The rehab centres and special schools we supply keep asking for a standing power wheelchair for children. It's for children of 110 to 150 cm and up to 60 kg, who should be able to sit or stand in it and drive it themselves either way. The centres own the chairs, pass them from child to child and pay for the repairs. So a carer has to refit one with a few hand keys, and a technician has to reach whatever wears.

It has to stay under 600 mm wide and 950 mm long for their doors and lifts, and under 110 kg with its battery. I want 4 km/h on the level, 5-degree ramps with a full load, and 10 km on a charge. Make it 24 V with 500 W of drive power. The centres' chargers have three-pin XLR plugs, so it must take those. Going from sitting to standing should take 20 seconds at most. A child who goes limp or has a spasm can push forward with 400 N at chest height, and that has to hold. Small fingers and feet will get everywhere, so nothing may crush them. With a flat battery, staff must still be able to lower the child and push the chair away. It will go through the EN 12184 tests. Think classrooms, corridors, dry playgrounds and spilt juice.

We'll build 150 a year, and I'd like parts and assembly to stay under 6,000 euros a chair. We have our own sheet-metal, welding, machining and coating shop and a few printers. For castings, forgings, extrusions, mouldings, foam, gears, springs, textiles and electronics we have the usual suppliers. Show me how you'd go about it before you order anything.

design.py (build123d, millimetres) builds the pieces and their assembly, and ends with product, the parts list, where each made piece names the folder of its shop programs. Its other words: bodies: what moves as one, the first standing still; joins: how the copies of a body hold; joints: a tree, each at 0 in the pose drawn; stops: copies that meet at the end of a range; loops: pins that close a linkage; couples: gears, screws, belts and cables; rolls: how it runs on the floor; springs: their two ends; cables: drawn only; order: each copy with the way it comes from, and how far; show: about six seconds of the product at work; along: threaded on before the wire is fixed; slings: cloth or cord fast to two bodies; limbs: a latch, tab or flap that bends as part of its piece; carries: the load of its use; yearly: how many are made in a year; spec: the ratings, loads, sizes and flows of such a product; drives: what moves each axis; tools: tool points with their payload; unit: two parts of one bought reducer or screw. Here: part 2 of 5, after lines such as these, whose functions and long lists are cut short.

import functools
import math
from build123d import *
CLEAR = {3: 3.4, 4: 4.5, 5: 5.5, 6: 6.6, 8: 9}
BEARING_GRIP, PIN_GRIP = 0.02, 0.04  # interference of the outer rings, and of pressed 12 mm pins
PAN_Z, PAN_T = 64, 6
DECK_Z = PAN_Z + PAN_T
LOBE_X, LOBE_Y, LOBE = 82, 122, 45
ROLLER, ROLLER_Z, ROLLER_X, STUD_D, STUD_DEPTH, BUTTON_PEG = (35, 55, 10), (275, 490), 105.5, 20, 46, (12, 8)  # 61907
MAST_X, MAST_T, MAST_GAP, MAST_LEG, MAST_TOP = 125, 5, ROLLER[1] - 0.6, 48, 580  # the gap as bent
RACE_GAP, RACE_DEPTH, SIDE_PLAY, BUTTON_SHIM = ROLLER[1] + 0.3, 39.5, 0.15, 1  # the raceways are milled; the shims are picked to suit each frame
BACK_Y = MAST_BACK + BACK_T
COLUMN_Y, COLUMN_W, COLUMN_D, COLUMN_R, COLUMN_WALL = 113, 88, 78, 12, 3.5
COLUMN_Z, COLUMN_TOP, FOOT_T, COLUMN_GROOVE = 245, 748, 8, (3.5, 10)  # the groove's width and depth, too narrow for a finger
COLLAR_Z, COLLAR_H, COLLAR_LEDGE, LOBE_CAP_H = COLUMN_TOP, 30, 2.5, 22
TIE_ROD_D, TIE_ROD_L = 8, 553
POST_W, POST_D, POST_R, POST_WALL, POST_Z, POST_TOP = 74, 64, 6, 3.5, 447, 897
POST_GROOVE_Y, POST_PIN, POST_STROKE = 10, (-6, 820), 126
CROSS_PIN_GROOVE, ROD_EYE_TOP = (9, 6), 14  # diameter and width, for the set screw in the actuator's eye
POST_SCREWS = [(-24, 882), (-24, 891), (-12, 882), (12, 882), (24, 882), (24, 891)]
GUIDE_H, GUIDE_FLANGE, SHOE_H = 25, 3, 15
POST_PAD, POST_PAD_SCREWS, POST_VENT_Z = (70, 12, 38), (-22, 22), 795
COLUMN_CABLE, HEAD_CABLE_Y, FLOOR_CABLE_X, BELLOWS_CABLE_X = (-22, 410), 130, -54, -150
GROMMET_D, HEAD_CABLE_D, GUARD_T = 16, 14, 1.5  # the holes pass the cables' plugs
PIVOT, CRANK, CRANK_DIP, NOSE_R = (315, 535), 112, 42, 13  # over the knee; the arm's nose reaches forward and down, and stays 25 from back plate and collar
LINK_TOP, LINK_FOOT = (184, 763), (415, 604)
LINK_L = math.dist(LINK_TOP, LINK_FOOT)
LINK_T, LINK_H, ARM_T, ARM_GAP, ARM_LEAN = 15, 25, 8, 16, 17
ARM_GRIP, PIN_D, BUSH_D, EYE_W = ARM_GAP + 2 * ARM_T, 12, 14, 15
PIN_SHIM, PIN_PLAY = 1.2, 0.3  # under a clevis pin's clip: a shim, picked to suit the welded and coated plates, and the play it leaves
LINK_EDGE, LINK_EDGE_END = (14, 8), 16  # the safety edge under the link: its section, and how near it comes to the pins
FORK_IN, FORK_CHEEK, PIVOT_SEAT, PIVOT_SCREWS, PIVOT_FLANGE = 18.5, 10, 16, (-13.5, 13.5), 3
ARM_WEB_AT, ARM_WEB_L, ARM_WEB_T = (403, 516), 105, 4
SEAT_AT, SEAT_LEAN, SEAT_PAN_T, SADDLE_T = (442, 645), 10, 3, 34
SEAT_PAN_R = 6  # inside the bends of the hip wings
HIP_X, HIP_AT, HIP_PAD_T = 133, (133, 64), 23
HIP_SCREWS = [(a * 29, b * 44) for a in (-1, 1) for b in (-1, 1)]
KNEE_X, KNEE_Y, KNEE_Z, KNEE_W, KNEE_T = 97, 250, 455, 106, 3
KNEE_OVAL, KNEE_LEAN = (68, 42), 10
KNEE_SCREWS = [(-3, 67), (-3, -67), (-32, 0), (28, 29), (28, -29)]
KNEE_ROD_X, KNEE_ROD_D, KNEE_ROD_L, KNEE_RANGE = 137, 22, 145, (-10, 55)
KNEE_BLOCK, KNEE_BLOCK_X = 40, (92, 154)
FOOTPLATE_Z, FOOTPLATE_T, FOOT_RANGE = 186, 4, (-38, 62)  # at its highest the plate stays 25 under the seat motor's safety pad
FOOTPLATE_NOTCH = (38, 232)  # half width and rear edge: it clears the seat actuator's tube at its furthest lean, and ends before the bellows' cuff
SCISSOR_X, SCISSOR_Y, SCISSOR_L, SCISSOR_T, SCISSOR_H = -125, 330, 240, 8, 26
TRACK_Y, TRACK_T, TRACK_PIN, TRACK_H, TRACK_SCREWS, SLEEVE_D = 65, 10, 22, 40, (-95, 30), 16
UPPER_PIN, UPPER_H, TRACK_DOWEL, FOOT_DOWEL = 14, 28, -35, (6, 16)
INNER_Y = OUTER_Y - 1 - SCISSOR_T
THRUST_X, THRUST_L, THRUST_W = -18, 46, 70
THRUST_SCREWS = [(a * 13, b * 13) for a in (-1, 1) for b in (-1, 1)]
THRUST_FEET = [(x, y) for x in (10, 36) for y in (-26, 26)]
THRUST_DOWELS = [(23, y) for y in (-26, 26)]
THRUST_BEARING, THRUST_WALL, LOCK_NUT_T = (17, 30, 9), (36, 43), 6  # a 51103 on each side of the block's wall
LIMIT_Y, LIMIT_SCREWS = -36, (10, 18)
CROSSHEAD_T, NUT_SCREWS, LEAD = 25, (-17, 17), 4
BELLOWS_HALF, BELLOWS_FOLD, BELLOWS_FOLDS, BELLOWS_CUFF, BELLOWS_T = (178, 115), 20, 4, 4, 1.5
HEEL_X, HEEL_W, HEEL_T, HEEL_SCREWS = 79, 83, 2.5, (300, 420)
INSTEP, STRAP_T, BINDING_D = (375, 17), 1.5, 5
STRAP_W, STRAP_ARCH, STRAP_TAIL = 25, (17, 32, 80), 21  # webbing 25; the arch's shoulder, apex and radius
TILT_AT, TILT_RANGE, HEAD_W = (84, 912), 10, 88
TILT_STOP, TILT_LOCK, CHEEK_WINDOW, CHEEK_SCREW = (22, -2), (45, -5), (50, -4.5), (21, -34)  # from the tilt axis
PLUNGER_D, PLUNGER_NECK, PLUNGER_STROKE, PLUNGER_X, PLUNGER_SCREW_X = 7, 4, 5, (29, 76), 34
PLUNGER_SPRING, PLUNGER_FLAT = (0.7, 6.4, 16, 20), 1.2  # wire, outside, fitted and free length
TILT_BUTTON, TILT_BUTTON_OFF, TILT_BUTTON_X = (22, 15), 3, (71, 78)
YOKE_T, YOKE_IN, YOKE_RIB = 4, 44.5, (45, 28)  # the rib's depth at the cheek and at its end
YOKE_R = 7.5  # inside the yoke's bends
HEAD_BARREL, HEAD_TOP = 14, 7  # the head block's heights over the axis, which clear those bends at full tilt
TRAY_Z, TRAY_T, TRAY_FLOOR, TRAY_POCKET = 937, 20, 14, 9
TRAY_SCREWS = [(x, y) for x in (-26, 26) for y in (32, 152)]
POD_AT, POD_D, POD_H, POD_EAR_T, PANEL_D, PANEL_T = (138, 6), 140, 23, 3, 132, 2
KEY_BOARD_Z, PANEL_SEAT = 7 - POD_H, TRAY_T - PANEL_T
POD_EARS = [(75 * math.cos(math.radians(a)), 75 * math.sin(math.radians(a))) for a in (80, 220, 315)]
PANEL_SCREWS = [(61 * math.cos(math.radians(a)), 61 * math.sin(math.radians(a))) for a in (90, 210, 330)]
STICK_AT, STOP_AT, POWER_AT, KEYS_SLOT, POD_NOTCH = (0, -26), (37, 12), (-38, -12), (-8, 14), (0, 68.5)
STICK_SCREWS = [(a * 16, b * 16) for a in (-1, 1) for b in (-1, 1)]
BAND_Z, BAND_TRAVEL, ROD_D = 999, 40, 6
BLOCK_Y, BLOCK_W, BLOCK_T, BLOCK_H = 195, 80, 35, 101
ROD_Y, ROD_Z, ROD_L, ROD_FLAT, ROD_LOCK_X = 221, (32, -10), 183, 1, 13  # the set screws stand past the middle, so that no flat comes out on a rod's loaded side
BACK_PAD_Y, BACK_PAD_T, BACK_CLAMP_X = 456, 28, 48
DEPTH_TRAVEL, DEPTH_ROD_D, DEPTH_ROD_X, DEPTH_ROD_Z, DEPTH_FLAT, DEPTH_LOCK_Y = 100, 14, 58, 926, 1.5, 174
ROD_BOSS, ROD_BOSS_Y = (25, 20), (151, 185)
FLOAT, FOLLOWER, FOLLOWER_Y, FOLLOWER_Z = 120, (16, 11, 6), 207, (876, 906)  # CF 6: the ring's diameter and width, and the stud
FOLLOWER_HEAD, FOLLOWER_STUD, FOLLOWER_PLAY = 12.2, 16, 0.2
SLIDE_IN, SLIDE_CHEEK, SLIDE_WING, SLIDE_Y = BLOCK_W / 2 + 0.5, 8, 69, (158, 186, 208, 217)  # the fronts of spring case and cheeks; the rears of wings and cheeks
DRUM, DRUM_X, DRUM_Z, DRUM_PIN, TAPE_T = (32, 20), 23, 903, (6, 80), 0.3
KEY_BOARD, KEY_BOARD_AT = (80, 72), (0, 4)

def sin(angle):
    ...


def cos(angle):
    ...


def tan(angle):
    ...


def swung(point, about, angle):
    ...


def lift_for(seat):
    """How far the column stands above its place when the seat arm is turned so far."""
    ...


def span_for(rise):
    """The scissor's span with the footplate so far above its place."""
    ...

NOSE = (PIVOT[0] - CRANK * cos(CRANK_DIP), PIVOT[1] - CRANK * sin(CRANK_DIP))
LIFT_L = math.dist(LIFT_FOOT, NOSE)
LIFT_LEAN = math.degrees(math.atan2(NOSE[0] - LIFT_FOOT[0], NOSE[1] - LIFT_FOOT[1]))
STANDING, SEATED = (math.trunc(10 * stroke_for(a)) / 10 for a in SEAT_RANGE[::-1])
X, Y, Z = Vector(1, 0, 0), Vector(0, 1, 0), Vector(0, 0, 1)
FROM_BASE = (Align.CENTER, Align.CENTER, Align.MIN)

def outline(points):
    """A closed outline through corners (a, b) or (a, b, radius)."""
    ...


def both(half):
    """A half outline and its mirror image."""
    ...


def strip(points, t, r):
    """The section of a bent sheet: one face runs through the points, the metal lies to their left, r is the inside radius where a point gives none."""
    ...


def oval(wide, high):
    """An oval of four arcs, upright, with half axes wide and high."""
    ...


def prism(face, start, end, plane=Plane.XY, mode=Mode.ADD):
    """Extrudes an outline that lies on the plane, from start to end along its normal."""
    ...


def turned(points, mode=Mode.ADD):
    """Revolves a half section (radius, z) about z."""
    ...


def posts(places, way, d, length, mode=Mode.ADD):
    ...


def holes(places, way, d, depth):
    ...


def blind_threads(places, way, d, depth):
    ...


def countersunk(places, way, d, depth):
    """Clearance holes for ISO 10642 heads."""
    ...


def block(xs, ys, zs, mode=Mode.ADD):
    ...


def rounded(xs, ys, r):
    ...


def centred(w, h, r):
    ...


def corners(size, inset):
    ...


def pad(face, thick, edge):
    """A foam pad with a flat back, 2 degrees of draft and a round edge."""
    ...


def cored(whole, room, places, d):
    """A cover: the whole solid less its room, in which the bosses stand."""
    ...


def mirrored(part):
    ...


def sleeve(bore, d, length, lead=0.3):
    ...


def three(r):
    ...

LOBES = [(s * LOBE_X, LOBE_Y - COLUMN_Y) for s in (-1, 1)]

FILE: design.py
def column_plan(grow, inside=4):
    """The column's outline without its grooves, grown all round; inside is the radius of the corner between the tube and the lobes."""
    y, w, d, lobe = LOBE_Y - COLUMN_Y, COLUMN_W / 2 + grow, COLUMN_D / 2 + grow, LOBE / 2 + grow
    return [(w, -d, COLUMN_R + grow), (w, y - lobe, inside), (LOBE_X + lobe, y - lobe, 5 + grow), (LOBE_X + lobe, y + lobe, 5 + grow)]


def column_bore(shrink=0.0):
    return centred(COLUMN_W - 2 * (COLUMN_WALL + shrink), COLUMN_D - 2 * (COLUMN_WALL + shrink), COLUMN_R - COLUMN_WALL - shrink)


def make_lift_column():
    length, (front, _, *lobe), y, w = COLUMN_TOP - COLUMN_Z, column_plan(0), LOBE_Y - COLUMN_Y, COLUMN_W / 2
    inner, neck = w + COLUMN_GROOVE[0], LOBE / 2 - COLUMN_GROOVE[1]
    with BuildPart() as p:
        prism(outline(both([front, (w, y - neck, 1.5), (inner, y - neck, 1.5), (inner, y - LOBE / 2, 2), *lobe, (inner, y + LOBE / 2, 2), (inner, y + neck, 1.5), (w, y + neck, 1.5), (w, COLUMN_D / 2, COLUMN_R)])), 0, length)
        prism(column_bore(), 0, length, mode=Mode.SUBTRACT)
        for s in (-1, 1):
            prism(Pos(s * LOBE_X, y) * centred(LOBE - 7, LOBE - 7, 2), 0, length, mode=Mode.SUBTRACT)
            prism(rounded(sorted((s * (inner + 3), s * (LOBE_X - LOBE / 2))), (y - LOBE / 2 + 3.5, y + LOBE / 2 - 3.5), 2), 0, length, mode=Mode.SUBTRACT)
        holes([(COLUMN_W / 2, COLUMN_CABLE[0], COLUMN_CABLE[1] - COLUMN_Z)], -X, GROMMET_D, COLUMN_WALL + 1)  # cable way
        for s in (-1, 1):  # for the rollers' studs
            mouths = [Vector(s * (LOBE_X + LOBE / 2), LOBE_Y - COLUMN_Y, z - COLUMN_Z) for z in ROLLER_Z]
            holes(mouths, -s * X, STUD_D, STUD_DEPTH)
            with Locations([Plane(origin=mouth - s * X * STUD_DEPTH, z_dir=-s * X).location for mouth in mouths]):  # the drill's point
                Cone(STUD_D / 2, 0, STUD_D / 2 / tan(59), align=FROM_BASE, mode=Mode.SUBTRACT)
    return p.part


def make_roller_stud(drilled=True):
    """Origin on the bearing's shoulder; the tie rod passes through it and keeps it in the lobe."""
    r, journal, face, inner, end = STUD_D / 2 - 0.02, ROLLER[0] / 2, LOBE_X + LOBE / 2 - ROLLER_X, LOBE_X - LOBE / 2 - ROLLER_X, ROLLER[2] - 0.2
    with BuildPart() as p:
        turned([(0, inner), (r - 0.6, inner), (r, inner + 0.6), (r, face), (19.5, face), (19.5, 0), (journal, 0), (journal, end - 0.6), (journal - 0.6, end), (0, end)])
        if drilled:
            holes([(0, 0, end)], -Z, BUTTON_PEG[0], BUTTON_PEG[1] + 0.5)
            holes([(0, -STUD_D, LOBE_X - ROLLER_X)], Y, TIE_ROD_D + 0.5, 2 * STUD_D)
    return p.part


BUTTON_AT = ROLLER[2] - 0.2 + BUTTON_SHIM


def make_thrust_button():
    """Keeps the bearing on its stud, and guides the column sideways on the mast's web."""
    r, high = BUTTON_PEG[0] / 2 + 0.04, MAST_X - MAST_T - SIDE_PLAY - ROLLER_X - BUTTON_AT
    with BuildPart() as p:
        turned([(0, -BUTTON_PEG[1]), (r - 0.6, -BUTTON_PEG[1]), (r, 0.6 - BUTTON_PEG[1]), (r, 0), (19.5, 0), (19.5, high - 1.5), (18, high), (0, high)])
    return p.part


def make_grommet():
    seat, bore, wall = GROMMET_D / 2, GROMMET_D / 2 - GUARD_T, COLUMN_WALL + 1  # the wall curves into its corner there
    with BuildPart() as p:
        turned([(bore, -1.2, 1), (seat + 1.2, -1.2), (seat + 1.2, 0), (seat, 0), (seat, wall), (seat + 1.2, wall), (seat + 1.2, wall + 1.2), (bore, wall + 1.2, 1)])
    return p.part


def make_column_foot():
    with BuildPart() as p:
        prism(outline(both([*column_plan(-0.5, 3), (COLUMN_W / 2 - 1.5, LOBES[0][1] + LOBE / 2 - 0.5, 3), (COLUMN_W / 2 - 8.5, COLUMN_D / 2 - 0.5, 5)])), 0, FOOT_T)
        holes([(x, y, 0) for x, y in LOBES], Z, TIE_ROD_D, FOOT_T)
        countersunk([(0, POST_PIN[0], 0)], Z, 8, FOOT_T)
    return p.part


GUIDE_RIM = (COLUMN_W - 3, COLUMN_D - 3, COLUMN_R - 1.5)
POST_PAD_Y = POST_D / 2 + SIDE_PLAY + POST_PAD[1] / 2


def make_collar(chamfered=True):
    """It sits on the column's sawn end, centred by the post guide's flange; no pocket has to fit the profile."""
    pin, rear, back = Vector(0, LINK_TOP[0] - COLUMN_Y, LINK_TOP[1] - COLLAR_Z), COLUMN_D / 2 + 5, LOBES[0][1] + LOBE / 2 + COLLAR_LEDGE
    with BuildPart() as p:
        prism(outline(both([*column_plan(COLLAR_LEDGE, 5.5), (52, back, 6), (44, rear, 6), (ARM_GRIP / 2, rear, 6), (ARM_GRIP / 2, pin.Y + 16, 2.5), (ARM_GAP / 2, pin.Y + 16, 2.5), (ARM_GAP / 2, rear + 6, 6)])), 0, COLLAR_H)
        if chamfered:  # it pushes a finger aside on its way down
            chamfer(p.faces().sort_by(Axis.Z)[0].edges(), COLLAR_LEDGE - 0.5)
        prism(centred(GUIDE_RIM[0] + 0.2, GUIDE_RIM[1] + 0.2, GUIDE_RIM[2]), 0, GUIDE_FLANGE + 0.1, mode=Mode.SUBTRACT)
        prism(centred(POST_W + 2, POST_D + 2, POST_R + 1), 0, COLLAR_H, mode=Mode.SUBTRACT)
        holes([(x, y, 0) for x, y in LOBES], Z, CLEAR[TIE_ROD_D], COLLAR_H)
        holes([pin - X * 30], X, PIN_D, 60)
        blind_threads([(x, POST_PAD_Y, COLLAR_H) for x in POST_PAD_SCREWS], -Z, 5, 14)
    return p.part


def make_post_pad():
    """Set against the back of the post, it takes up the play toward which the child leans."""
    wide, thick, high = POST_PAD
    with BuildPart() as p:
        prism(centred(wide, thick, 0), 0, high)
        holes([(x, 0, 0) for x in POST_PAD_SCREWS], Z, 6, high)
        for s in (-1, 1):
            holes([(s * wide / 2, 0, high - 10)], -s * X, 3.5, 5)
    return p.part


def make_lobe_cap():
    """The nut of a tie rod, turned by a pin spanner."""
    with BuildPart() as p:
        turned([(0, 0), (19.5, 0), (20, 0.5), (20, LOBE_CAP_H - 6), (22, LOBE_CAP_H - 4), (22, LOBE_CAP_H - 1), (21, LOBE_CAP_H), (0, LOBE_CAP_H)])
        blind_threads([(0, 0, 0)], Z, TIE_ROD_D, 14)
        for a in (195, 220):
            holes([(20 * cos(a), 20 * sin(a), 7)], (-cos(a), -sin(a), 0), 4, 6)
    return p.part


def make_post_guide():
    """Origin under the flange, which the collar shuts in. Guide and shoe are milled to the measured sizes of each lot of profile."""
    with BuildPart() as p:
        prism(column_bore(0.15), -GUIDE_H, 0)
        prism(centred(*GUIDE_RIM), 0, GUIDE_FLANGE)
        prism(centred(POST_W + 0.5, POST_D + 0.5, POST_R), -GUIDE_H, GUIDE_FLANGE, mode=Mode.SUBTRACT)
    return p.part


def post_plan(shrink):
    w, d, g = POST_W / 2 - shrink, POST_D / 2 - shrink, 4 + shrink
    return outline(both([(w, -d, POST_R - shrink), (w, POST_GROOVE_Y - g, 1), (w - 4, POST_GROOVE_Y - g, 1), (w - 4, POST_GROOVE_Y + g, 1), (w, POST_GROOVE_Y + g, 1), (w, d, POST_R - shrink)]))


def make_post():
    length = POST_TOP - POST_Z
    with BuildPart() as p:
        prism(post_plan(0), 0, length)
        prism(post_plan(POST_WALL), 0, length, mode=Mode.SUBTRACT)
        holes([(-POST_W / 2, POST_PIN[0], POST_PIN[1] - POST_Z)], X, 10.1, POST_W)
        holes([(x, -POST_D / 2, z - POST_Z) for x, z in POST_SCREWS], Y, CLEAR[4], POST_WALL)
        holes([(0, -POST_D / 2, POST_VENT_Z - POST_Z)], Y, 3.5, POST_WALL)
        holes([(x, -POST_D / 2, SHOE_H / 2) for x in (-23, 23)], Y, CLEAR[4], POST_WALL)
    return p.part


# A plug is screwed against the post's front wall; the gap behind it takes the profile's tolerance.
PLUG_FRONT, PLUG = POST_WALL - POST_D / 2, (58, POST_D - 2 * POST_WALL - 0.8)


def make_post_shoe():
    """Origin on the post's lower end."""
    with BuildPart() as p:
        prism(column_bore(0.25), -SHOE_H, 0)
        prism(Pos(0, PLUG_FRONT + PLUG[1] / 2) * centred(*PLUG, 3), 0, SHOE_H)
        prism(centred(36, PLUG[1] - 8, 6), -SHOE_H, SHOE_H, mode=Mode.SUBTRACT)
        blind_threads([(x, PLUG_FRONT, SHOE_H / 2) for x in (-23, 23)], Y, 4, 10)
    return p.part


def make_cross_pin():
    """A set screw in the actuator's eye stands in its groove; it is reached only with the head block off."""
    half, (floor, side) = POST_W / 2 - 0.2, (size / 2 for size in CROSS_PIN_GROOVE)
    with BuildPart() as p:
        turned([(0, -half), (4.5, -half), (4.98, -half + 0.5), (4.98, -side), (floor, -side), (floor, side), (4.98, side), (4.98, half - 0.5), (4.5, half), (0, half)])
        for s in (-1, 1):
            blind_threads([(0, 0, s * half)], -s * Z, 5, 12)
    return p.part


def make_post_knob():
    with BuildPart() as p:
        turned([(0, -10), (2.5, -10), (2.5, 0), (6, 0), (6, 6), (10, 6, 1), (10, 14, 2), (0, 14)])
    return p.part


POST_TUBE = POST_PIN[1] - COLUMN_Z - FOOT_T / 2 - 26
POST_ROD = POST_STROKE + 70


def make_post_actuator():
    low = POST_PIN[1] - COLUMN_Z - POST_ROD
    with BuildPart() as p:
        posts([(0, 0, 0)], Z, 32, POST_TUBE)
        holes([(0, 0, low)], Z, 26.2, POST_STROKE + 12)
        holes([(0, 0, low)], Z, 20.1, POST_TUBE)
        holes([(0, 0, 0)], Z, 8, 16)
    return p.part


def make_post_rod():
    with BuildPart() as p:
        turned([(0, -POST_ROD), (13, -POST_ROD), (13, -POST_ROD + 12), (10, -POST_ROD + 12), (10, ROD_EYE_TOP, 3), (0, ROD_EYE_TOP)])
        holes([(-10, 0, 0)], X, 10.05, 20)
        holes([(0, 0, 0)], Z, 5, ROD_EYE_TOP)
    return p.part


LIFT_TUBE, LIFT_ROD, LIFT_MOTOR = 200, 185, (84, 148)
LIFT_WAY = Vector(0, sin(LIFT_LEAN), cos(LIFT_LEAN))
MOTOR_BOX, SAFETY_PAD = (33, -6, 172), (34, 8)  # half width, front and rear; the pad's front and thickness


def motor_box():
    half, front, rear = MOTOR_BOX
    with BuildPart() as p:
        prism(rounded((-half, half), (front, rear), 12), *LIFT_MOTOR)
        fillet(p.edges().group_by(Axis.Z)[0] + p.edges().group_by(Axis.Z)[-1], 4)
    return p.part


def make_safety_pad():
    """The underside of the seat motor, where it overhangs the footplate: a touch stops both from closing in."""
    half, _, rear = MOTOR_BOX
    with BuildPart() as p:
        block((-half, half), (SAFETY_PAD[0] + 0.5, rear), (LIFT_MOTOR[0], LIFT_MOTOR[0] + SAFETY_PAD[1]))
        add(motor_box(), mode=Mode.INTERSECT)
    return p.part


def make_seat_actuator():
    """Origin in its lower eye. The motor points to the rear, between the shins."""
    low, (half, front, rear), axis = LIFT_L + STANDING - LIFT_ROD, MOTOR_BOX, Plane(origin=(0, 0, 0), x_dir=X, z_dir=LIFT_WAY)
    with BuildPart() as p:
        add(motor_box())
        block((-half, half), (SAFETY_PAD[0], rear), (LIFT_MOTOR[0], LIFT_MOTOR[0] + SAFETY_PAD[1]), Mode.SUBTRACT)
        prism(rounded((-half - 1, half + 1), (front - 1, rear + 1), 12) - rounded((0.8 - half, half - 0.8), (front + 0.8, rear - 0.8), 11.2), LIFT_MOTOR[1] - 11, LIFT_MOTOR[1] - 10, mode=Mode.SUBTRACT)  # the lid's seam
        prism(Rot(0, 0, -LIFT_LEAN) * outline([(-15, -15, 14), (15, -15, 14), (15, 34), (-15, 34)]), -EYE_W / 2, EYE_W / 2, Plane.YZ)
        prism(centred(32, 34, 10), 32, LIFT_TUBE, axis)
        holes([LIFT_WAY * low], LIFT_WAY, 26.2, SEATED - STANDING + 16)
        holes([LIFT_WAY * low], LIFT_WAY, 22.1, LIFT_TUBE)
        prism(outline([(3.5 * cos(a), 112 + 3.5 * sin(a)) for a in range(0, 360, 60)]), -rear, 14 - rear, Plane.XZ, Mode.SUBTRACT)  # the hand crank's socket
        holes([(-EYE_W / 2, 0, 0)], X, PIN_D + 0.05, EYE_W)
    return p.part


def make_seat_rod():
    """Origin in its eye."""
    with BuildPart() as p:
        turned([(0, -LIFT_ROD), (13, -LIFT_ROD), (13, -LIFT_ROD + 16), (11, -LIFT_ROD + 16), (11, -29), (0, -29)])
        prism(outline([(-8, -30), (8, -30), (13, -10, 20), (13, 13, 12.9), (-13, 13, 12.9), (-13, -10, 20)]), -EYE_W / 2, EYE_W / 2, Plane.YZ)
        holes([(-EYE_W / 2, 0, 0)], X, PIN_D + 0.05, EYE_W)
    return p.part


def make_clevis_pin():
    """Origin under the head; the groove takes a DIN 6799 clip."""
    r, groove = PIN_D / 2 - 0.02, -ARM_GRIP - PIN_SHIM - PIN_PLAY
    with BuildPart() as p:
        turned([(0, 3), (8.2, 3), (9, 2.2), (9, 0), (r, 0), (r, groove), (5, groove), (5, groove - 1.25), (r, groove - 1.25), (r, groove - 3.5), (r - 0.8, groove - 4.3), (0, groove - 4.3)])
    return p.part


def make_pivot_pin(drilled=True):
    """Origin under its flange. Two such stubs leave the arm's middle free for the link."""
    seat, r, out = PIVOT_SEAT / 2 - 0.015, PIN_D / 2 - 0.02, FORK_IN + FORK_CHEEK
    shoulder, tip = ARM_GRIP / 2 + 0.5 - out, ARM_GAP / 2 + 0.3 - out
    with BuildPart() as p:
        turned([(0, tip), (r - 0.5, tip), (r, tip + 0.5), (r, shoulder), (seat - 0.5, shoulder), (seat, shoulder + 0.5), (seat, 0), (19, 0), (19, PIVOT_FLANGE - 0.6), (18.4, PIVOT_FLANGE), (0, PIVOT_FLANGE)])
        if drilled:
            holes([(a, 0, 0) for a in PIVOT_SCREWS], Z, CLEAR[5], PIVOT_FLANGE)
    return p.part


# ---------------------------------------------------------------- seat
def on_seat(up, forward):
    """A place on the seat pan as (y, z)."""
    return SEAT_AT[0] + up * sin(SEAT_LEAN) - forward * cos(SEAT_LEAN), SEAT_AT[1] + up * cos(SEAT_LEAN) + forward * sin(SEAT_LEAN)


def band_for(seat, trunk, depth):
    """How far above its place the band stands at this turn of the seat, if it is so far from the child's hips and set so far back. The post gives what is over 0, the float what is under."""
    y, z = swung(on_seat(*HIP_AT), PIVOT, seat)
    ahead = y - depth - (BLOCK_Y + BLOCK_T + BACK_PAD_Y - BACK_PAD_T) / 2
    return z + math.sqrt(trunk**2 - ahead**2) - BAND_Z - lift_for(seat)


def make_arm_cheek():
    """Origin on the pivot."""
    rear = lambda rise: (ARM_WEB_AT[0] + rise * sin(ARM_LEAN), ARM_WEB_AT[1] + rise * cos(ARM_LEAN))
    nose = [(*swung((NOSE[0] - NOSE_R, NOSE[1] + s * NOSE_R), NOSE, CRANK_DIP), NOSE_R - 1) for s in (1, -1)]
    line = [*nose, (PIVOT[0] + 6, PIVOT[1] - 26, 30), (*rear(-10), 10), (*rear(ARM_WEB_L + 8), 20), (478, 668, 20), (*on_seat(170, -14), 5), on_seat(170, -SEAT_PAN_T), on_seat(28, -SEAT_PAN_T), (402, 632, 12), (381, 563, 20),
            (PIVOT[0] - 9, PIVOT[1] + 23, 22)]
    with BuildPart() as p:
        prism(outline([(y - PIVOT[0], z - PIVOT[1], *r) for y, z, *r in line]), 0, ARM_T)
        holes([(0, 0, 0)], Z, BUSH_D, ARM_T)
        for (y, z), d in ((LINK_FOOT, PIN_D), (NOSE, PIN_D - PIN_GRIP)):
            holes([(y - PIVOT[0], z - PIVOT[1], 0)], Z, d, ARM_T)
    return p.part


def make_arm_web():
    with BuildPart() as p:
        prism(rounded((-ARM_GAP / 2 - 4, ARM_GAP / 2 + 4), (0, ARM_WEB_L), 2), 0, ARM_WEB_T)
    return p.part


def link_underside(rise):
    """The stepped line under the link, from the collar's end."""
    low = rise - LINK_H / 2
    return [(LINK_EDGE_END, low), (LINK_L - 62, low - 2, 10), (LINK_L - 50, low + 2, 10), (LINK_L - LINK_EDGE_END, low)]


def make_seat_link():
    """From the collar's pin along x to the arm's."""
    h, nose, (start, *_, end) = LINK_H / 2, 12.5, link_underside(0)
    with BuildPart() as p:
        prism(outline([(-13, -h, 12), start, *link_underside(LINK_EDGE[1]), end, (LINK_L + nose, -h, 12), (LINK_L + nose, h, 12), (-13, h, 12)]), 0, LINK_T)
        holes([(0, 0, 0), (LINK_L, 0, 0)], Z, BUSH_D, LINK_T)
    return p.part


def make_link_edge():
    """The underside of the link, which folds into the arm: a touch stops the seat from sinking."""
    with BuildPart() as p:
        prism(outline([*link_underside(0), *link_underside(LINK_EDGE[1])[::-1]]), (LINK_T - LINK_EDGE[0]) / 2, (LINK_T + LINK_EDGE[0]) / 2)
    return p.part


def hip_places(x):
    return [(x, HIP_AT[0] + b, HIP_AT[1] + a) for a, b in HIP_SCREWS]

def make_seat_pan():
    """y runs up the saddle, z toward the child."""
    x, up, out = HIP_X + SEAT_PAN_T, HIP_AT[0], HIP_AT[1]
    with BuildPart() as p:
        prism(outline(both([(40, 30, 10), (78, 72, 20), (78, up - 32, 6), (HIP_X - SEAT_PAN_R, up - 32), (HIP_X - SEAT_PAN_R, up + 32), (74, up + 32, 6), (40, 202, 30)])), -SEAT_PAN_T, 0)
        for s in (-1, 1):
            line = [(s * (x - 10), -SEAT_PAN_T), (s * x, -SEAT_PAN_T), (s * x, 40)]
            prism(strip(line[::s], SEAT_PAN_T, SEAT_PAN_R), -up - 32, -up + 32, Plane.XZ)
            prism(Pos(up, out) * Rot(0, 0, 90) * oval(58, 83), *sorted((s * HIP_X, s * x)), Plane.YZ)
            holes(hip_places(s * HIP_X), s * X, 3, SEAT_PAN_T)
    return p.part


def make_saddle(notched=True):
    with BuildPart() as p:
        add(pad(outline(both([(30, -8, 18), (89, 68, 40), (85, 185, 45), (36, 218, 70)])), SADDLE_T, 11))
        holes([(0, -20, SADDLE_T + 396)], Y, 800, 260)  # dished
        if notched:
            prism(outline([(-22, 40), (30, -1), (-22, -1)]), -ARM_GRIP / 2 - 1, ARM_GRIP / 2 + 1, Plane.YZ, Mode.SUBTRACT)  # room for the arm
    return p.part


def make_hip_pad():
    pan = -HIP_AT[1]
    with BuildPart() as p:
        add(pad(oval(63, 96), HIP_PAD_T, 12))
        prism(outline([(pan, 0), (pan + SEAT_PAN_R, 0), (pan, SEAT_PAN_R)]), -96, 96, Plane.XZ, Mode.SUBTRACT)  # room for the pan's bend
    return p.part


def screw_seats(places, d, seat):
    holes([(a, b, 0) for a, b in places], Z, CLEAR[d], seat)
    with Locations([(a, b, seat) for a, b in places]):
        Cone(d + 0.1, d + 0.45, 20, align=FROM_BASE, mode=Mode.SUBTRACT)


def domed(wide, high, tall, edge, crown, wall):
    """An oval cover as a solid; crown is the inset and rise of its raised middle. With wall, the room inside it."""
    inset, rise = crown
    with BuildPart() as p:
        extrude(oval(wide - wall, high - wall), tall - wall, taper=2)
        fillet(p.faces().sort_by(Axis.Z)[-1].edges(), edge - wall)
        loft([Plane.XY.offset(tall - wall + k * rise) * oval(wide - inset - k * 9 - wall / 4, high - inset - k * 9 - wall / 4) for k in (0, 1)])
    return p.part


def make_hip_cover(hollow=True):
    with BuildPart() as p:
        add(domed(60, 85, 11, 5, (13, 7), 0))
        extrude(outline([(-45, 48), (-72, 36, 6), (-72, -36, 6), (-45, -48)]), 3.5, taper=3)
        extrude(rounded((-67, -63), (-26, 26), 1.5), 8, taper=-2, mode=Mode.SUBTRACT)  # for a hip belt
        screw_seats(HIP_SCREWS, 3, 3)
    return cored(p.part, domed(60, 85, 11, 5, (13, 7), 2.4), HIP_SCREWS, 9.4) if hollow else p.part


# ---------------------------------------------------------------- knee cups
KNEE_SPIGOT = KNEE_ROD_X - KNEE_X


def knee_places(x):
    return [(x, *swung((KNEE_OVAL[0] + a, KNEE_OVAL[1] + b), KNEE_OVAL, -KNEE_LEAN)) for a, b in KNEE_SCREWS]


def make_knee_yoke():
    """Origin on the web's front face, at the rod's height."""
    x = KNEE_W / 2
    with BuildPart() as p:
        prism(strip([(-x, 60), (-x, 0), (x, 0), (x, 60)], KNEE_T, KNEE_T), -30, 47)
        prism(rounded((-37, 37), (-50, 80), 10), -KNEE_T, 0, Plane.XZ)
        for s in (-1, 1):
            prism(Pos(*KNEE_OVAL) * Rot(0, 0, -KNEE_LEAN) * oval(41, 82), *sorted((s * x, s * (x - KNEE_T))), Plane.YZ)
            holes(knee_places(s * x), -s * X, 3, KNEE_T)
        holes([(s * KNEE_SPIGOT, 0, 0) for s in (-1, 1)], Y, 12.2, KNEE_T)
        holes([(s * 24, 0, 64) for s in (-1, 1)], Y, 5, KNEE_T)
    return p.part


KNEE_LOCK = KNEE_Y - BACK_Y - KNEE_BLOCK / 2


def make_knee_rod(flat=True):
    r = KNEE_ROD_D / 2
    with BuildPart() as p:
        turned([(0, -KNEE_T + 0.3), (5.6, -KNEE_T + 0.3), (6, -KNEE_T + 0.7), (6, 0), (r, 0), (r, KNEE_ROD_L - 1), (r - 1, KNEE_ROD_L), (0, KNEE_ROD_L)])
        if flat:
            block((-r, r), (-r, -r + 2.5), (KNEE_LOCK + KNEE_RANGE[0] - 4, KNEE_LOCK + KNEE_RANGE[1] + 4), Mode.SUBTRACT)
    return p.part


def make_knee_pad():
    return pad(oval(46, 90), 14, 8)


def make_shin_pad():
    return pad(centred(82, 146, 16), 17, 8)


def make_knee_cover(hollow=True):
    with BuildPart() as p:
        add(domed(43, 84, 8, 4, (18, 2), 0))
        extrude(outline([(20, -54), (60, -32, 10), (60, 32, 10), (20, 54)]), 3.5, taper=3)
        extrude(rounded((48, 53), (-24, 24), 2), 8, taper=-2, mode=Mode.SUBTRACT)  # for a calf strap
        prism(oval(37.2, 78.2) - oval(36, 77), 7.5, 8, mode=Mode.SUBTRACT)  # the groove round its face
        screw_seats(KNEE_SCREWS, 3, 3)
    return cored(p.part, domed(43, 84, 8, 4, (18, 2), 2.4), KNEE_SCREWS, 9.4) if hollow else p.part


# ---------------------------------------------------------------- foot lift
def make_footplate():
    with BuildPart() as p:
        prism(outline(both([(*FOOTPLATE_NOTCH, 8), (FOOTPLATE_NOTCH[0], 174, 4), (168, 174, 6), (223, 218, 6), (223, 366, 6), (130, 478, 6)])), 0, FOOTPLATE_T)
        countersunk([(x, SCISSOR_Y + s * (TRACK_Y + TRACK_T / 2), FOOTPLATE_T) for x in TRACK_SCREWS for s in (-1, 1)], -Z, 5, FOOTPLATE_T)
        holes([(s * HEEL_X, y, 0) for s in (-1, 1) for y in HEEL_SCREWS], Z, 4, FOOTPLATE_T)
    return p.part


def track(pin, high):
    """Origin on the fixed pivot, which lies so far from the edge that it is screwed on by."""
    r = SLEEVE_D / 2 + 0.12
    with BuildPart() as p:
        prism(outline([(-17, -pin), (SCISSOR_L + 16, -pin), (SCISSOR_L + 16, high - pin, 6), (-17, high - pin, 6)]), -TRACK_T / 2, TRACK_T / 2)
        holes([(0, 0, -TRACK_T / 2)], Z, SLEEVE_D + 0.05, TRACK_T)
        prism(rounded((span_for(FOOT_RANGE[1]) - r, span_for(FOOT_RANGE[0]) + r), (-r, r), r - 0.001), -TRACK_T, TRACK_T, mode=Mode.SUBTRACT)
        blind_threads([(x - SCISSOR_X, -pin, 0) for x in TRACK_SCREWS], Y, 5, 12)
    return p.part


def make_track():
    """A dowel takes the screw's pull into the pan."""
    with BuildPart() as p:
        add(track(TRACK_PIN, TRACK_H))
        holes([(TRACK_DOWEL - SCISSOR_X, -TRACK_PIN, 0)], Y, FOOT_DOWEL[0] + 0.05, FOOT_DOWEL[1] - PAN_T + 2)
    return p.part


def make_upper_track():
    return track(UPPER_PIN, UPPER_H)


def make_limit_switch():
    """Origin under its sensing face."""
    with BuildPart() as p:
        block((-5, 5), (-5, 5), (0, 6))
        block((5, LIMIT_SCREWS[1] + 4), (-5, 5), (0, 3))
        holes([(x, 0, 0) for x in LIMIT_SCREWS], Z, CLEAR[3], 3)
    return p.part


def scissor_arm(sizes):
    with BuildPart() as p:
        prism(rounded((-SCISSOR_H / 2, SCISSOR_L + SCISSOR_H / 2), (-SCISSOR_H / 2, SCISSOR_H / 2), SCISSOR_H / 2 - 0.001), -SCISSOR_T / 2, SCISSOR_T / 2)
        for k, d in enumerate(sizes):
            holes([(k * SCISSOR_L / 2, 0, -SCISSOR_T / 2)], Z, d, SCISSOR_T)
    return p.part


def make_outer_arm():
    return scissor_arm([PIN_D - PIN_GRIP] * 3)


def make_inner_arm():
    return scissor_arm((BUSH_D, BUSH_D, PIN_D - PIN_GRIP))


def make_track_sleeve():
    return sleeve(PIN_D - PIN_GRIP, SLEEVE_D, TRACK_T)


def make_cross_shaft():
    r, half = PIN_D / 2, TRACK_Y + TRACK_T
    with BuildPart() as p:
        turned([(0, -half), (r - 0.6, -half), (r, -half + 1), (r, half - 1), (r - 0.6, half), (0, half)])
    return p.part


CROSSHEAD_HALF = INNER_Y - 0.5


def make_crosshead():
    with BuildPart() as p:
        block((-CROSSHEAD_T / 2, CROSSHEAD_T / 2), (-CROSSHEAD_HALF, CROSSHEAD_HALF), (-15, 15))
        holes([(-CROSSHEAD_T / 2, 0, 0)], X, 22.1, CROSSHEAD_T)
        blind_threads([(CROSSHEAD_T / 2, y, 0) for y in NUT_SCREWS], -X, 5, 12)
        for s in (-1, 1):
            holes([(0, s * CROSSHEAD_HALF, 0)], -s * Y, PIN_D - PIN_GRIP, 22)
    return p.part


def make_thrust_block():
    """Origin on the screw's axis, on the motor's face."""
    with BuildPart() as p:
        block((0, THRUST_L), (-THRUST_W / 2, THRUST_W / 2), (-TRACK_PIN, TRACK_PIN))
        holes([(0, 0, 0)], X, THRUST_BEARING[1] + 0.1, THRUST_WALL[0])
        holes([(THRUST_WALL[1], 0, 0)], X, THRUST_BEARING[1] + 0.1, THRUST_L)
        holes([(0, 0, 0)], X, 18, THRUST_L)
        holes([(0, a, b) for a, b in THRUST_SCREWS], X, CLEAR[3], THRUST_L)
        blind_threads([(x, y, -TRACK_PIN) for x, y in THRUST_FEET], Z, 6, 14)
        holes([(x, y, -TRACK_PIN) for x, y in THRUST_DOWELS], Z, FOOT_DOWEL[0] + 0.05, FOOT_DOWEL[1] - PAN_T + 2)
    return p.part


def make_foot_motor():
    with BuildPart() as p:
        turned([(0, -126), (17, -126), (17, -112), (20, -112), (20, -50), (21, -50), (21, 0), (15, 0), (15, 2), (0, 2)])
        holes([(0, 0, 2)], -Z, 10.05, 14)
        holes([(0, 0, -8)], -Z, 16, 4.2)
        holes([(a, b, 0) for a, b in THRUST_SCREWS], -Z, 3, 8)
    return p.part


def make_foot_motor_shaft():
    with BuildPart() as p:
        turned([(0, -11.9), (7.8, -11.9), (7.8, -8.1), (5, -8.1), (5, 22), (0, 22)])
        block((-6, 6), (4, 6), (4, 22), Mode.SUBTRACT)
    return p.part


COLLAR_AT, LOCK_NUT_AT = THRUST_WALL[0] - THRUST_BEARING[2], THRUST_WALL[1] + THRUST_BEARING[2]


def make_lead_screw():
    """Its collar and lock nut hold it both ways, so that no thrust reaches the gearmotor."""
    r, journal = THRUST_BEARING[0] / 2, LOCK_NUT_AT + LOCK_NUT_T + 2
    with BuildPart() as p:
        turned([(0, 5), (13, 5), (13, COLLAR_AT), (r, COLLAR_AT), (r, journal), (8, journal), (8, 157), (7, 158), (0, 158)])
        holes([(0, 0, 5)], Z, 10.02, 18)
        block((-5, 5), (4.02, 6), (5, 23))
    return p.part


def make_screw_lock_nut():  # KM 3
    with BuildPart() as p:
        add(sleeve(THRUST_BEARING[0], 28, LOCK_NUT_T, 0.8))
        with PolarLocations(14, 4):
            Box(4, 4, 2 * LOCK_NUT_T, mode=Mode.SUBTRACT)
    return p.part


def make_lead_nut():
    with BuildPart() as p:
        posts([(0, 0, 0)], -Z, 22, CROSSHEAD_T)
        prism(centred(46, 28, 9), 0, 8)
        holes([(0, 0, 8)], -Z, 16.1, 40)
        holes([(x, 0, 0) for x in NUT_SCREWS], Z, CLEAR[5], 8)
    return p.part


def make_thrust_ring():  # 51103
    return sleeve(THRUST_BEARING[0] + 0.2, THRUST_BEARING[1], THRUST_BEARING[2] / 2)


def make_thrust_washer():  # 51103
    return sleeve(THRUST_BEARING[0], THRUST_BEARING[1] - 0.4, THRUST_BEARING[2] / 2)


def bellows_body(wall, past=0):
    """With wall, the room inside it; past lengthens its cuffs."""
    high, (x, y), steps = FOOTPLATE_Z - DECK_Z, BELLOWS_HALF, 2 * BELLOWS_FOLDS
    plan = lambda d: outline(both([(x - 28 - 0.41 * d, d - y), (x - d, 28 + 0.41 * d - y), (x - d, y - 28 - 0.41 * d), (x - 28 - 0.41 * d, y - d)]))
    crest = lambda k: 1.2 + 0.45 * wall * (-1) ** k
    folds = [(BELLOWS_CUFF + k * (high - 2 * BELLOWS_CUFF) / steps + s * crest(k), wall + BELLOWS_FOLD * (1 - k % 2)) for k in range(1, steps) for s in (-1, 1)]
    cuff, knee = BELLOWS_FOLD + wall, BELLOWS_CUFF + crest(0)
    return Solid.make_loft([(Plane.XY.offset(z) * plan(d)).outer_wire() for z, d in ((-past, cuff), (knee, cuff), *folds, (high - knee, cuff), (high + past, cuff))], ruled=True)


def make_bellows():
    with BuildPart() as p:
        add(bellows_body(0))
        add(bellows_body(BELLOWS_T), mode=Mode.SUBTRACT)
    return p.part


def make_heel_bracket():
    """Origin under the sole, abreast of the axle."""
    x, rear = HEEL_W / 2, 440
    with BuildPart() as p:
        prism(strip([(-x, 50), (-x, 0), (x, 0), (x, 50)], HEEL_T, HEEL_T), -rear, -334, Plane.XZ)
        prism(outline([(334, 0), (rear, 0), (rear, 42, 6), (334, 20, 6)]), -x, x, Plane.YZ, Mode.INTERSECT)
        prism(outline([(-35, 340), (-35, 214, 30), (35, 214, 30), (35, 340)]), 0, HEEL_T)
        for y, z in ((426, 28), (402, 23), (350, 15)):
            prism(Pos(y, z) * Rot(0, 0, 12) * centred(14, 5.5, 2.5), -x, x, Plane.YZ, Mode.SUBTRACT)
        holes([(-x, *INSTEP)], X, BINDING_D + 0.3, HEEL_W)
        holes([(0, y, 0) for y in HEEL_SCREWS], Z, CLEAR[4], HEEL_T)
    return p.part


def over_arch(x, lift=0):
    """A place on the straight flanks of the foot strap's arch, lifted square to them."""
    slope = (STRAP_ARCH[1] - STRAP_ARCH[0]) / (HEEL_W / 2)
    return x, STRAP_ARCH[1] - slope * abs(x) + lift * math.hypot(1, slope)


def make_foot_strap():
    """The loop half, from the inner wall; origin between the two halves' screws."""
    x = HEEL_W / 2
    with BuildPart() as p:
        prism(strip([(-x, -9), over_arch(-x), (*over_arch(0), STRAP_ARCH[2]), over_arch(x - 8)], STRAP_T, 4), -STRAP_W / 2, STRAP_W / 2, Plane.XZ)
        holes([(-x, 0, 0)], -X, BINDING_D + 0.3, STRAP_T)
    return p.part


def make_strap_tongue():
    """The hook half, from the outer wall."""
    x, clear = HEEL_W / 2, HEEL_W / 2 + STRAP_T + 1.7
    with BuildPart() as p:
        line = [(-clear - STRAP_TAIL, -INSTEP[1]), (-clear, -INSTEP[1]), over_arch(-clear, STRAP_T), (*over_arch(0, STRAP_T), STRAP_ARCH[2] + STRAP_T), over_arch(x, STRAP_T), (x, -9)]
        prism(strip(line, STRAP_T, 4), -STRAP_W / 2, STRAP_W / 2, Plane.XZ)
        holes([(x, 0, 0)], X, BINDING_D + 0.3, STRAP_T)
    return p.part


def binding_half(d, length):
    """A binding screw or its post; origin under the flat head."""
    with BuildPart() as p:
        turned([(0, -length), (d / 2, -length), (d / 2, 0), (5.5, 0), (5.5, 0.5), (3.5, 1.4), (0, 1.4)])
        if d == BINDING_D:
            holes([(0, 0, -length)], Z, 4, length + 0.8)
        else:
            block((-6, 6), (-0.5, 0.5), (0.6, 2), Mode.SUBTRACT)
    return p.part


# ---------------------------------------------------------------- tray head; origins on the tilt axis
def make_head_block():
    top, neck, rear, y = HEAD_TOP, POST_TOP - TILT_AT[1], COLUMN_Y + POST_D / 2 - TILT_AT[0], COLUMN_Y - TILT_AT[0]
    with BuildPart() as p:
        prism(outline([(-15, neck, 7), (rear, neck), (rear, top - 3, 3), (49, top, 10), (16, top, 8), (9, HEAD_BARREL, 9), (-15, HEAD_BARREL, HEAD_BARREL)]), -HEAD_W / 2, HEAD_W / 2, Plane.YZ)
        block((-PLUG[0] / 2, PLUG[0] / 2), (y + PLUG_FRONT, y + PLUG_FRONT + PLUG[1]), (neck - 22, neck))
        holes([(-HEAD_W / 2, 0, 0)], X, PIN_D, HEAD_W)
        for s in (-1, 1):
            holes([(s * HEAD_W / 2, *TILT_STOP)], -s * X, 6 - PIN_GRIP / 2, 19)
            holes([(s * HEAD_W / 2, *TILT_LOCK)], -s * X, PLUNGER_D, HEAD_W / 2 - PLUNGER_X[0] + PLUNGER_SPRING[2])
            holes([(s * PLUNGER_SCREW_X, rear, TILT_LOCK[1])], -Y, 4, rear - TILT_LOCK[0])
        holes([(0, -15, 0)], Y, 5, 10)  # for the pin's set screw
        holes([(0, HEAD_CABLE_Y - TILT_AT[0], top)], -Z, HEAD_CABLE_D, top - neck + 22)  # cable way
        blind_threads([(x, y + PLUG_FRONT, z - TILT_AT[1]) for x, z in POST_SCREWS], Y, 4, 9)
    return p.part


def cheek_outline(inset):
    top = TRAY_Z - TILT_AT[1]
    return [(-38 + inset, top + 5), (-38 + inset, -18 + inset / 2, 34 - inset), (14 + inset / 2, -57 + inset, 40 - inset), (78 - inset, -57 + inset, 22 - inset), (78 - inset, top + 5)]


def make_tray_yoke():
    """Its cheeks run on to the rear as ribs, and carry the bosses of the band's rods."""
    top, x, front, rear = TRAY_Z - TILT_AT[1], YOKE_IN + YOKE_T, -62, ROD_BOSS_Y[1] - TILT_AT[0]
    *cheek, (back, over) = cheek_outline(2)
    stop, lock = (math.degrees(math.atan2(b, a)) for a, b in (TILT_STOP, TILT_LOCK))
    with BuildPart() as p:
        prism(strip([(x, -70), (x, top), (-x, top), (-x, -70)], YOKE_T, YOKE_R), -rear, 50, Plane.XZ)
        prism(outline([*cheek, (back, top - YOKE_RIB[0], 6), (rear, top - YOKE_RIB[1], 6), (rear, over)]), -x, x, Plane.YZ, Mode.INTERSECT)
        prism(rounded((YOKE_R + 1 - YOKE_IN, YOKE_IN - YOKE_R - 1), (front, 0), 5), top - YOKE_T, top)
        holes([(-x, 0, 0)], X, PIN_D + 0.1, 2 * x)
        with BuildSketch(Plane.YZ.offset(-x)):  # the stop pin's slot, and the plunger's with its three settings
            SlotArc(Edge.make_circle(math.hypot(*TILT_STOP), start_angle=stop - TILT_RANGE, end_angle=stop + TILT_RANGE), 6.2)
            SlotArc(Edge.make_circle(math.hypot(*TILT_LOCK), start_angle=lock - TILT_RANGE, end_angle=lock + TILT_RANGE), PLUNGER_NECK + 0.6)
            with Locations([swung(TILT_LOCK, (0, 0), a) for a in (-TILT_RANGE, 0, TILT_RANGE)]):
                Circle(PLUNGER_D / 2 + 0.12)
        extrude(amount=2 * x, mode=Mode.SUBTRACT)
        holes([(-x, *CHEEK_SCREW)], X, 4, 2 * x)
        holes([(a, b - TILT_AT[0], top) for a, b in TRAY_SCREWS], -Z, CLEAR[5], YOKE_T)
        holes([(0, HEAD_CABLE_Y - TILT_AT[0], top)], -Z, 20, YOKE_T)  # cable way
    return p.part


@functools.cache
def make_cheek_cover_left():
    """Origin on the yoke's outer face."""
    top, deep = TRAY_Z - TILT_AT[1] - 0.5, 30
    shape = lambda x, inset, lift: Plane.YZ.offset(x) * outline([(a + lift * 0.3 * (k < 3), b + lift * (0 < k < 4), *r) for k, (a, b, *r) in enumerate(cheek_outline(inset))])
    with BuildPart() as p:
        loft([shape(0, 0, 0), shape(14, 0, 0), shape(20, 0.5, 2), shape(27, 2, 9), shape(deep, 4, 13)], ruled=True)
        loft([shape(0, 2.5, 0), shape(14, 2.5, 0), shape(19, 3, 1.5), shape(25, 4.5, 8), shape(deep - 2.5, 6.5, 11)], ruled=True, mode=Mode.SUBTRACT)
        split(bisect_by=Plane.XY.offset(top), keep=Keep.BOTTOM)
        prism(Pos(*CHEEK_WINDOW) * centred(38, 36, 3), 15, deep, Plane.YZ, Mode.SUBTRACT)
        block((0, ROD_BOSS[0] + 0.5), [y - TILT_AT[0] - 0.5 for y in ROD_BOSS_Y], (DEPTH_ROD_Z - ROD_BOSS[1] / 2 - 3 - TILT_AT[1], top), Mode.SUBTRACT)  # for the rod's boss and its weld
        posts([(0, *CHEEK_SCREW)], X, 12, 27)
        holes([(0, *CHEEK_SCREW)], X, CLEAR[4], deep)
        holes([(6, *CHEEK_SCREW)], X, 8, deep)
    return p.part


def make_cheek_cover_right():
    return mirrored(make_cheek_cover_left())


def make_plunger(flat=True):
    """Origin in the middle of the head. Pushed in, it brings its neck into the yoke's slot; the set screw stands in its flat."""
    r, neck, (inner, outer), shoulder = PLUNGER_D / 2 - 0.03, PLUNGER_NECK / 2, PLUNGER_X, YOKE_IN + YOKE_T
    collar = shoulder + PLUNGER_STROKE + 1
    with BuildPart() as p:
        turned([(0, inner), (r - 0.4, inner), (r, inner + 0.4), (r, shoulder), (neck, shoulder), (neck, collar), (r, collar), (r, outer - 0.4), (r - 0.4, outer), (0, outer)])
        if flat:
            block((PLUNGER_D / 2 - PLUNGER_FLAT, r), (-r, r), (PLUNGER_SCREW_X - 2, PLUNGER_SCREW_X + 2 + PLUNGER_STROKE), Mode.SUBTRACT)
    return p.part


def make_plunger_spring():
    wire, outside, fitted, _ = PLUNGER_SPRING
    return ring(outside - 2 * wire, outside, fitted)


def make_tilt_button():
    """Origin in the middle of the head, on the plunger's axis."""
    with BuildPart() as p:
        prism(Pos(TILT_BUTTON_OFF, 0) * centred(*TILT_BUTTON, 5), *TILT_BUTTON_X)
        fillet(p.faces().sort_by(Axis.Z)[-1].edges(), 1.5)
        holes([(0, 0, TILT_BUTTON_X[0])], Z, PLUNGER_D + 0.15, PLUNGER_X[1] - TILT_BUTTON_X[0])
    return p.part


def tray_half(inset):
    return [(215 - inset, -72 + inset, 40 - inset), (215 - inset, 70 - inset / 2, 24 - inset), (168 - inset, 112 - inset / 2, 22 + inset), (164 - inset, 178 - inset, 18 - inset), (78 + inset / 2, 178 - inset, 14 - inset), (66 + inset / 2, 168 - inset, 10 + inset)]


def make_tray():
    """Origin under the tray, over the drive axle. The keypad's corner stands as high as the rim, so that a spill runs off before it gets there."""
    (x, y), dish, curb = POD_AT, tray_half(8), PANEL_D / 2 + 6
    with BuildPart() as p:
        prism(outline(both(tray_half(0))), 0, TRAY_T)
        prism(outline([(x - curb, dish[0][1], 8), (x - curb, y + curb, curb), (dish[2][0], y + curb, 8), *both(dish)[3:]]), TRAY_FLOOR, TRAY_T, mode=Mode.SUBTRACT)
        holes([(x, y, PANEL_SEAT)], Z, PANEL_D + 0.6, PANEL_T)
        holes([(-x, y, TRAY_FLOOR - 0.6)], Z, PANEL_D - 4, 0.6)  # the outline of the joystick's other place
        holes([(x, y, 0)], Z, 112, TRAY_T)
        holes([(-x, y, 0)], Z, 124, 3)  # the joystick's other place
        for s in (-1, 1):
            prism(rounded(sorted((s * 52, s * 150)), (98, 160), 10), 0, TRAY_POCKET, mode=Mode.SUBTRACT)
        prism(rounded((-54, 54), (-60, 14), 10), 0, TRAY_POCKET, mode=Mode.SUBTRACT)
        prism(outline([(-12, 146, 7), (-12, 48, 12), (80, 48, 8), (100, 28), (114, 42), (88, 66, 12), (12, 66, 6), (12, 146, 7)]), 0, TRAY_POCKET + 1, mode=Mode.SUBTRACT)  # cable way
        holes([(a, b, 0) for a, b in TRAY_SCREWS], Z, 6, 10)
        holes([(s * (x + a), y + b, 0) for s in (-1, 1) for a, b in POD_EARS], Z, 2.4, 9)
        holes([(x + a, y + b, PANEL_SEAT) for a, b in PANEL_SCREWS], -Z, 2.4, 9)
    return p.part


def key_board_places(z):
    return [(KEY_BOARD_AT[0] + a, KEY_BOARD_AT[1] + b, z) for a, b in corners(KEY_BOARD, 4)]


def pod_ears():
    for a, b in POD_EARS:
        prism(Pos(a * 0.98, b * 0.98) * Rot(0, 0, math.degrees(math.atan2(b, a))) * centred(11, 9, 4), -POD_EAR_T, 0)
    holes([(a, b, 0) for a, b in POD_EARS], -Z, 3.2, POD_EAR_T)


def make_pod_blank():
    """Covers the joystick's other place; origin in the middle of its face."""
    with BuildPart() as p:
        posts([(0, 0, 0)], -Z, POD_D, POD_EAR_T)
        pod_ears()
    return p.part


def make_pod():
    """Origin in the middle of its rim."""
    r = POD_D / 2
    with BuildPart() as p:
        turned([(0, -POD_H), (r - 10, -POD_H, 1), (r, -11, 1), (r, 0), (r - 2.5, 0), (r - 2.5, -10.1, 1), (r - 11.2, -POD_H + 2.5, 1), (0, -POD_H + 2.5)])
        pod_ears()
        posts(key_board_places(KEY_BOARD_Z), -Z, 7, 6)
        holes(key_board_places(KEY_BOARD_Z), -Z, 1.7, 5.6)
        holes([(a, b, -POD_H) for a, b in three(52)], Z, 3, 2.5)  # drains
        holes([(POD_NOTCH[0], POD_NOTCH[1] - 4, -1)], Y, 4, 8)  # cable way
    return p.part


def make_keypad_panel():
    with BuildPart() as p:
        posts([(0, 0, 0)], Z, PANEL_D, PANEL_T)
        holes([(*STICK_AT, 0)], Z, 34.5, PANEL_T)
        holes([(STICK_AT[0] + a, STICK_AT[1] + b, 0) for a, b in STICK_SCREWS], Z, CLEAR[3], PANEL_T)
        holes([(a, b, 0) for a, b in PANEL_SCREWS], Z, 3.2, PANEL_T)
        holes([(*STOP_AT, 0)], Z, 16.3, PANEL_T)
        holes([(*POWER_AT, 0)], Z, 16.3, PANEL_T)
        prism(Pos(*KEYS_SLOT) * centred(16, 6, 2.5), 0, PANEL_T, mode=Mode.SUBTRACT)
    return p.part


def make_keypad():
    with BuildPart() as p:
        prism(outline([(-54, 2, 6), (20, 2, 4), (20, 30, 4), (34, 32, 4), (28, 52, 8), (-28, 52, 12), (-50, 30, 20)]), 0, 0.8)
        for x, y in ((-40, 14), (-24, 38), (-6, 40), (12, 40), (8, 16)):
            prism(Pos(x, y) * centred(13, 10, 4.5), 0.8, 2)
        posts([(x, 26, 0.8) for x in (-24, -17, -10)], Z, 3, 0.4)  # the battery gauge
    return p.part


def make_stop_button():
    with BuildPart() as p:
        turned([(0, -24), (7.5, -24), (7.5, -10), (8, -10), (8, 0), (10, 0), (10, 3), (6, 3), (6, 6), (12, 6), (12, 11, 4), (0, 12)])
    return p.part


def make_power_button():
    with BuildPart() as p:
        turned([(0, -20), (7.5, -20), (7.5, -10), (8, -10), (8, 0), (9, 0), (9, 1), (8, 1.8), (6.2, 1.8), (6.2, 1.2), (0, 1.2)])
    return p.part


def make_joystick_body():
    """Origin on the panel."""
    with BuildPart() as p:
        prism(centred(42, 42, 6), 0, 4)
        posts([(0, 0, 0)], -Z, 34, 24)
        with Locations((0, 0, -1)):
            Sphere(9.05, mode=Mode.SUBTRACT)
        holes([(a, b, 0) for a, b in STICK_SCREWS], Z, 3, 4)
    return p.part


def make_joystick():
    """Origin in its ball."""
    with BuildPart() as p:
        Sphere(9)
        turned([(0, 5), (3.5, 5), (3.5, 9), (11, 10), (9, 11.5), (15, 14), (10, 15), (21, 17, 1), (8, 31), (5, 33), (8.5, 54, 4), (0, 54)])
    return p.part


# ---------------------------------------------------------------- chest band
ROD_LOCKS = [(s * ROD_LOCK_X, BAND_Z + s * z) for s in (-1, 1) for z in ROD_Z]


BOSS_X = (YOKE_IN + YOKE_T - DEPTH_ROD_X, YOKE_IN + YOKE_T + ROD_BOSS[0] - DEPTH_ROD_X)
DEPTH_ROD_L = SLIDE_Y[2] - ROD_BOSS_Y[0] + DEPTH_TRAVEL
GROOVE_W, GROOVE_X, GROOVE_TOP = FOLLOWER[0] + FOLLOWER_PLAY, SLIDE_IN - FOLLOWER_HEAD - FOLLOWER_PLAY, FOLLOWER_Z[1] + FLOAT + FOLLOWER[0] / 2
DRUM_Y, TAPE_SCREW_Z, DRUM_ROOM = BLOCK_Y - TAPE_T - DRUM[0] / 2, FOLLOWER_Z[0], (DRUM[1] + 3, DRUM[0] + 7, 6.5)


def make_rod_boss():
    """Along z; origin on the rod's axis, x points outward."""
    length = ROD_BOSS_Y[1] - ROD_BOSS_Y[0]
    with BuildPart() as p:
        block(BOSS_X, (-ROD_BOSS[1] / 2, ROD_BOSS[1] / 2), (0, length))
        holes([(0, 0, 0)], Z, DEPTH_ROD_D + 0.15, length)
        holes([(0, 0, DEPTH_LOCK_Y - ROD_BOSS_Y[0])], X, 6, BOSS_X[1])
    return p.part


DEPTH_PEG = SLIDE_Y[2] - SLIDE_Y[1]


def make_depth_rod(flat=True):
    """Along z from its free end. The set screw clamps on its flat, and is the stop at both ends."""
    r, lock, peg, shoulder = DEPTH_ROD_D / 2, DEPTH_LOCK_Y - ROD_BOSS_Y[0], (PIN_D + PIN_GRIP) / 2, DEPTH_ROD_L - DEPTH_PEG
    with BuildPart() as p:
        turned([(0, 0), (r - 0.8, 0), (r, 0.8), (r, shoulder), (peg, shoulder), (peg, DEPTH_ROD_L - 0.8), (peg - 0.8, DEPTH_ROD_L), (0, DEPTH_ROD_L)])
        if flat:
            block((r - DEPTH_FLAT, r), (-r, r), (lock - 3, lock + DEPTH_TRAVEL + 3), Mode.SUBTRACT)
    return p.part


def make_band_carrier():
    """Origin on the chest block's front face, between the rods. The heads of the tapes' screws stop against its underside."""
    case, front, wing, rear = (y - BLOCK_Y for y in SLIDE_Y)
    out, half, low, foot, drum = SLIDE_IN + SLIDE_CHEEK, ROD_BOSS[1] / 2, TAPE_SCREW_Z + 3.5 - DEPTH_ROD_Z, FOLLOWER_Z[0] - 8 - DEPTH_ROD_Z, DRUM_Z - DEPTH_ROD_Z
    with BuildPart() as p:
        prism(outline(both([(SLIDE_IN, low, 5.5), (SLIDE_IN, foot, 1), (out, foot, 3), (out, -half - 1, 5.5), (SLIDE_WING, -half - 1, 6), (SLIDE_WING, half + 0.5, 6)])), -rear, -front, Plane.XZ)
        block((-SLIDE_IN, SLIDE_IN), (-1, rear), (foot, half + 1), Mode.SUBTRACT)
        for s in (-1, 1):
            block((s * out, s * SLIDE_WING), (wing, rear), (foot, half + 1), Mode.SUBTRACT)
        prism(rounded((1 - YOKE_IN, YOKE_IN - 1), (low, 1), 8), -front, -case, Plane.XZ)
        for s in (-1, 1):
            prism(Pos(s * DRUM_X, drum) * centred(*DRUM_ROOM), 0, -case - 3, Plane.XZ, Mode.SUBTRACT)
            holes([(s * DEPTH_ROD_X, front, 0)], Y, PIN_D, wing - front)
            holes([(s * SLIDE_IN, FOLLOWER_Y - BLOCK_Y, z - DEPTH_ROD_Z) for z in FOLLOWER_Z], s * X, FOLLOWER[2] + 0.05, SLIDE_CHEEK + 6)
        holes([(-YOKE_IN, DRUM_Y - BLOCK_Y, drum)], X, DRUM_PIN[0] - PIN_GRIP / 2, 2 * YOKE_IN)
    return p.part


def make_follower_stud():
    """Origin on its shoulder; the stud points to z."""
    r, side = FOLLOWER[2] / 2, (FOLLOWER_HEAD - FOLLOWER[1]) / 2
    with BuildPart() as p:
        turned([(0, -FOLLOWER_HEAD), (5.5, -FOLLOWER_HEAD), (5.5, side - 0.05 - FOLLOWER_HEAD), (4.5, side - 0.05 - FOLLOWER_HEAD), (4.5, 0.05 - side), (5.5, 0.05 - side), (5.5, 0), (r, 0), (r, FOLLOWER_STUD - 0.6), (r - 0.6, FOLLOWER_STUD), (0, FOLLOWER_STUD)])
        hex_socket(3, 3 - FOLLOWER_HEAD, 3)
    return p.part

def make_spring_tape():
    """The end that is drawn off the drum; origin under its screw."""
    with BuildPart() as p:
        prism(rounded((-DRUM[1] / 2, DRUM[1] / 2), (-5.5, DRUM_Z - TAPE_SCREW_Z + 2), 1), 0, TAPE_T)
        holes([(0, 0, 0)], Z, CLEAR[4], TAPE_T)
    return p.part
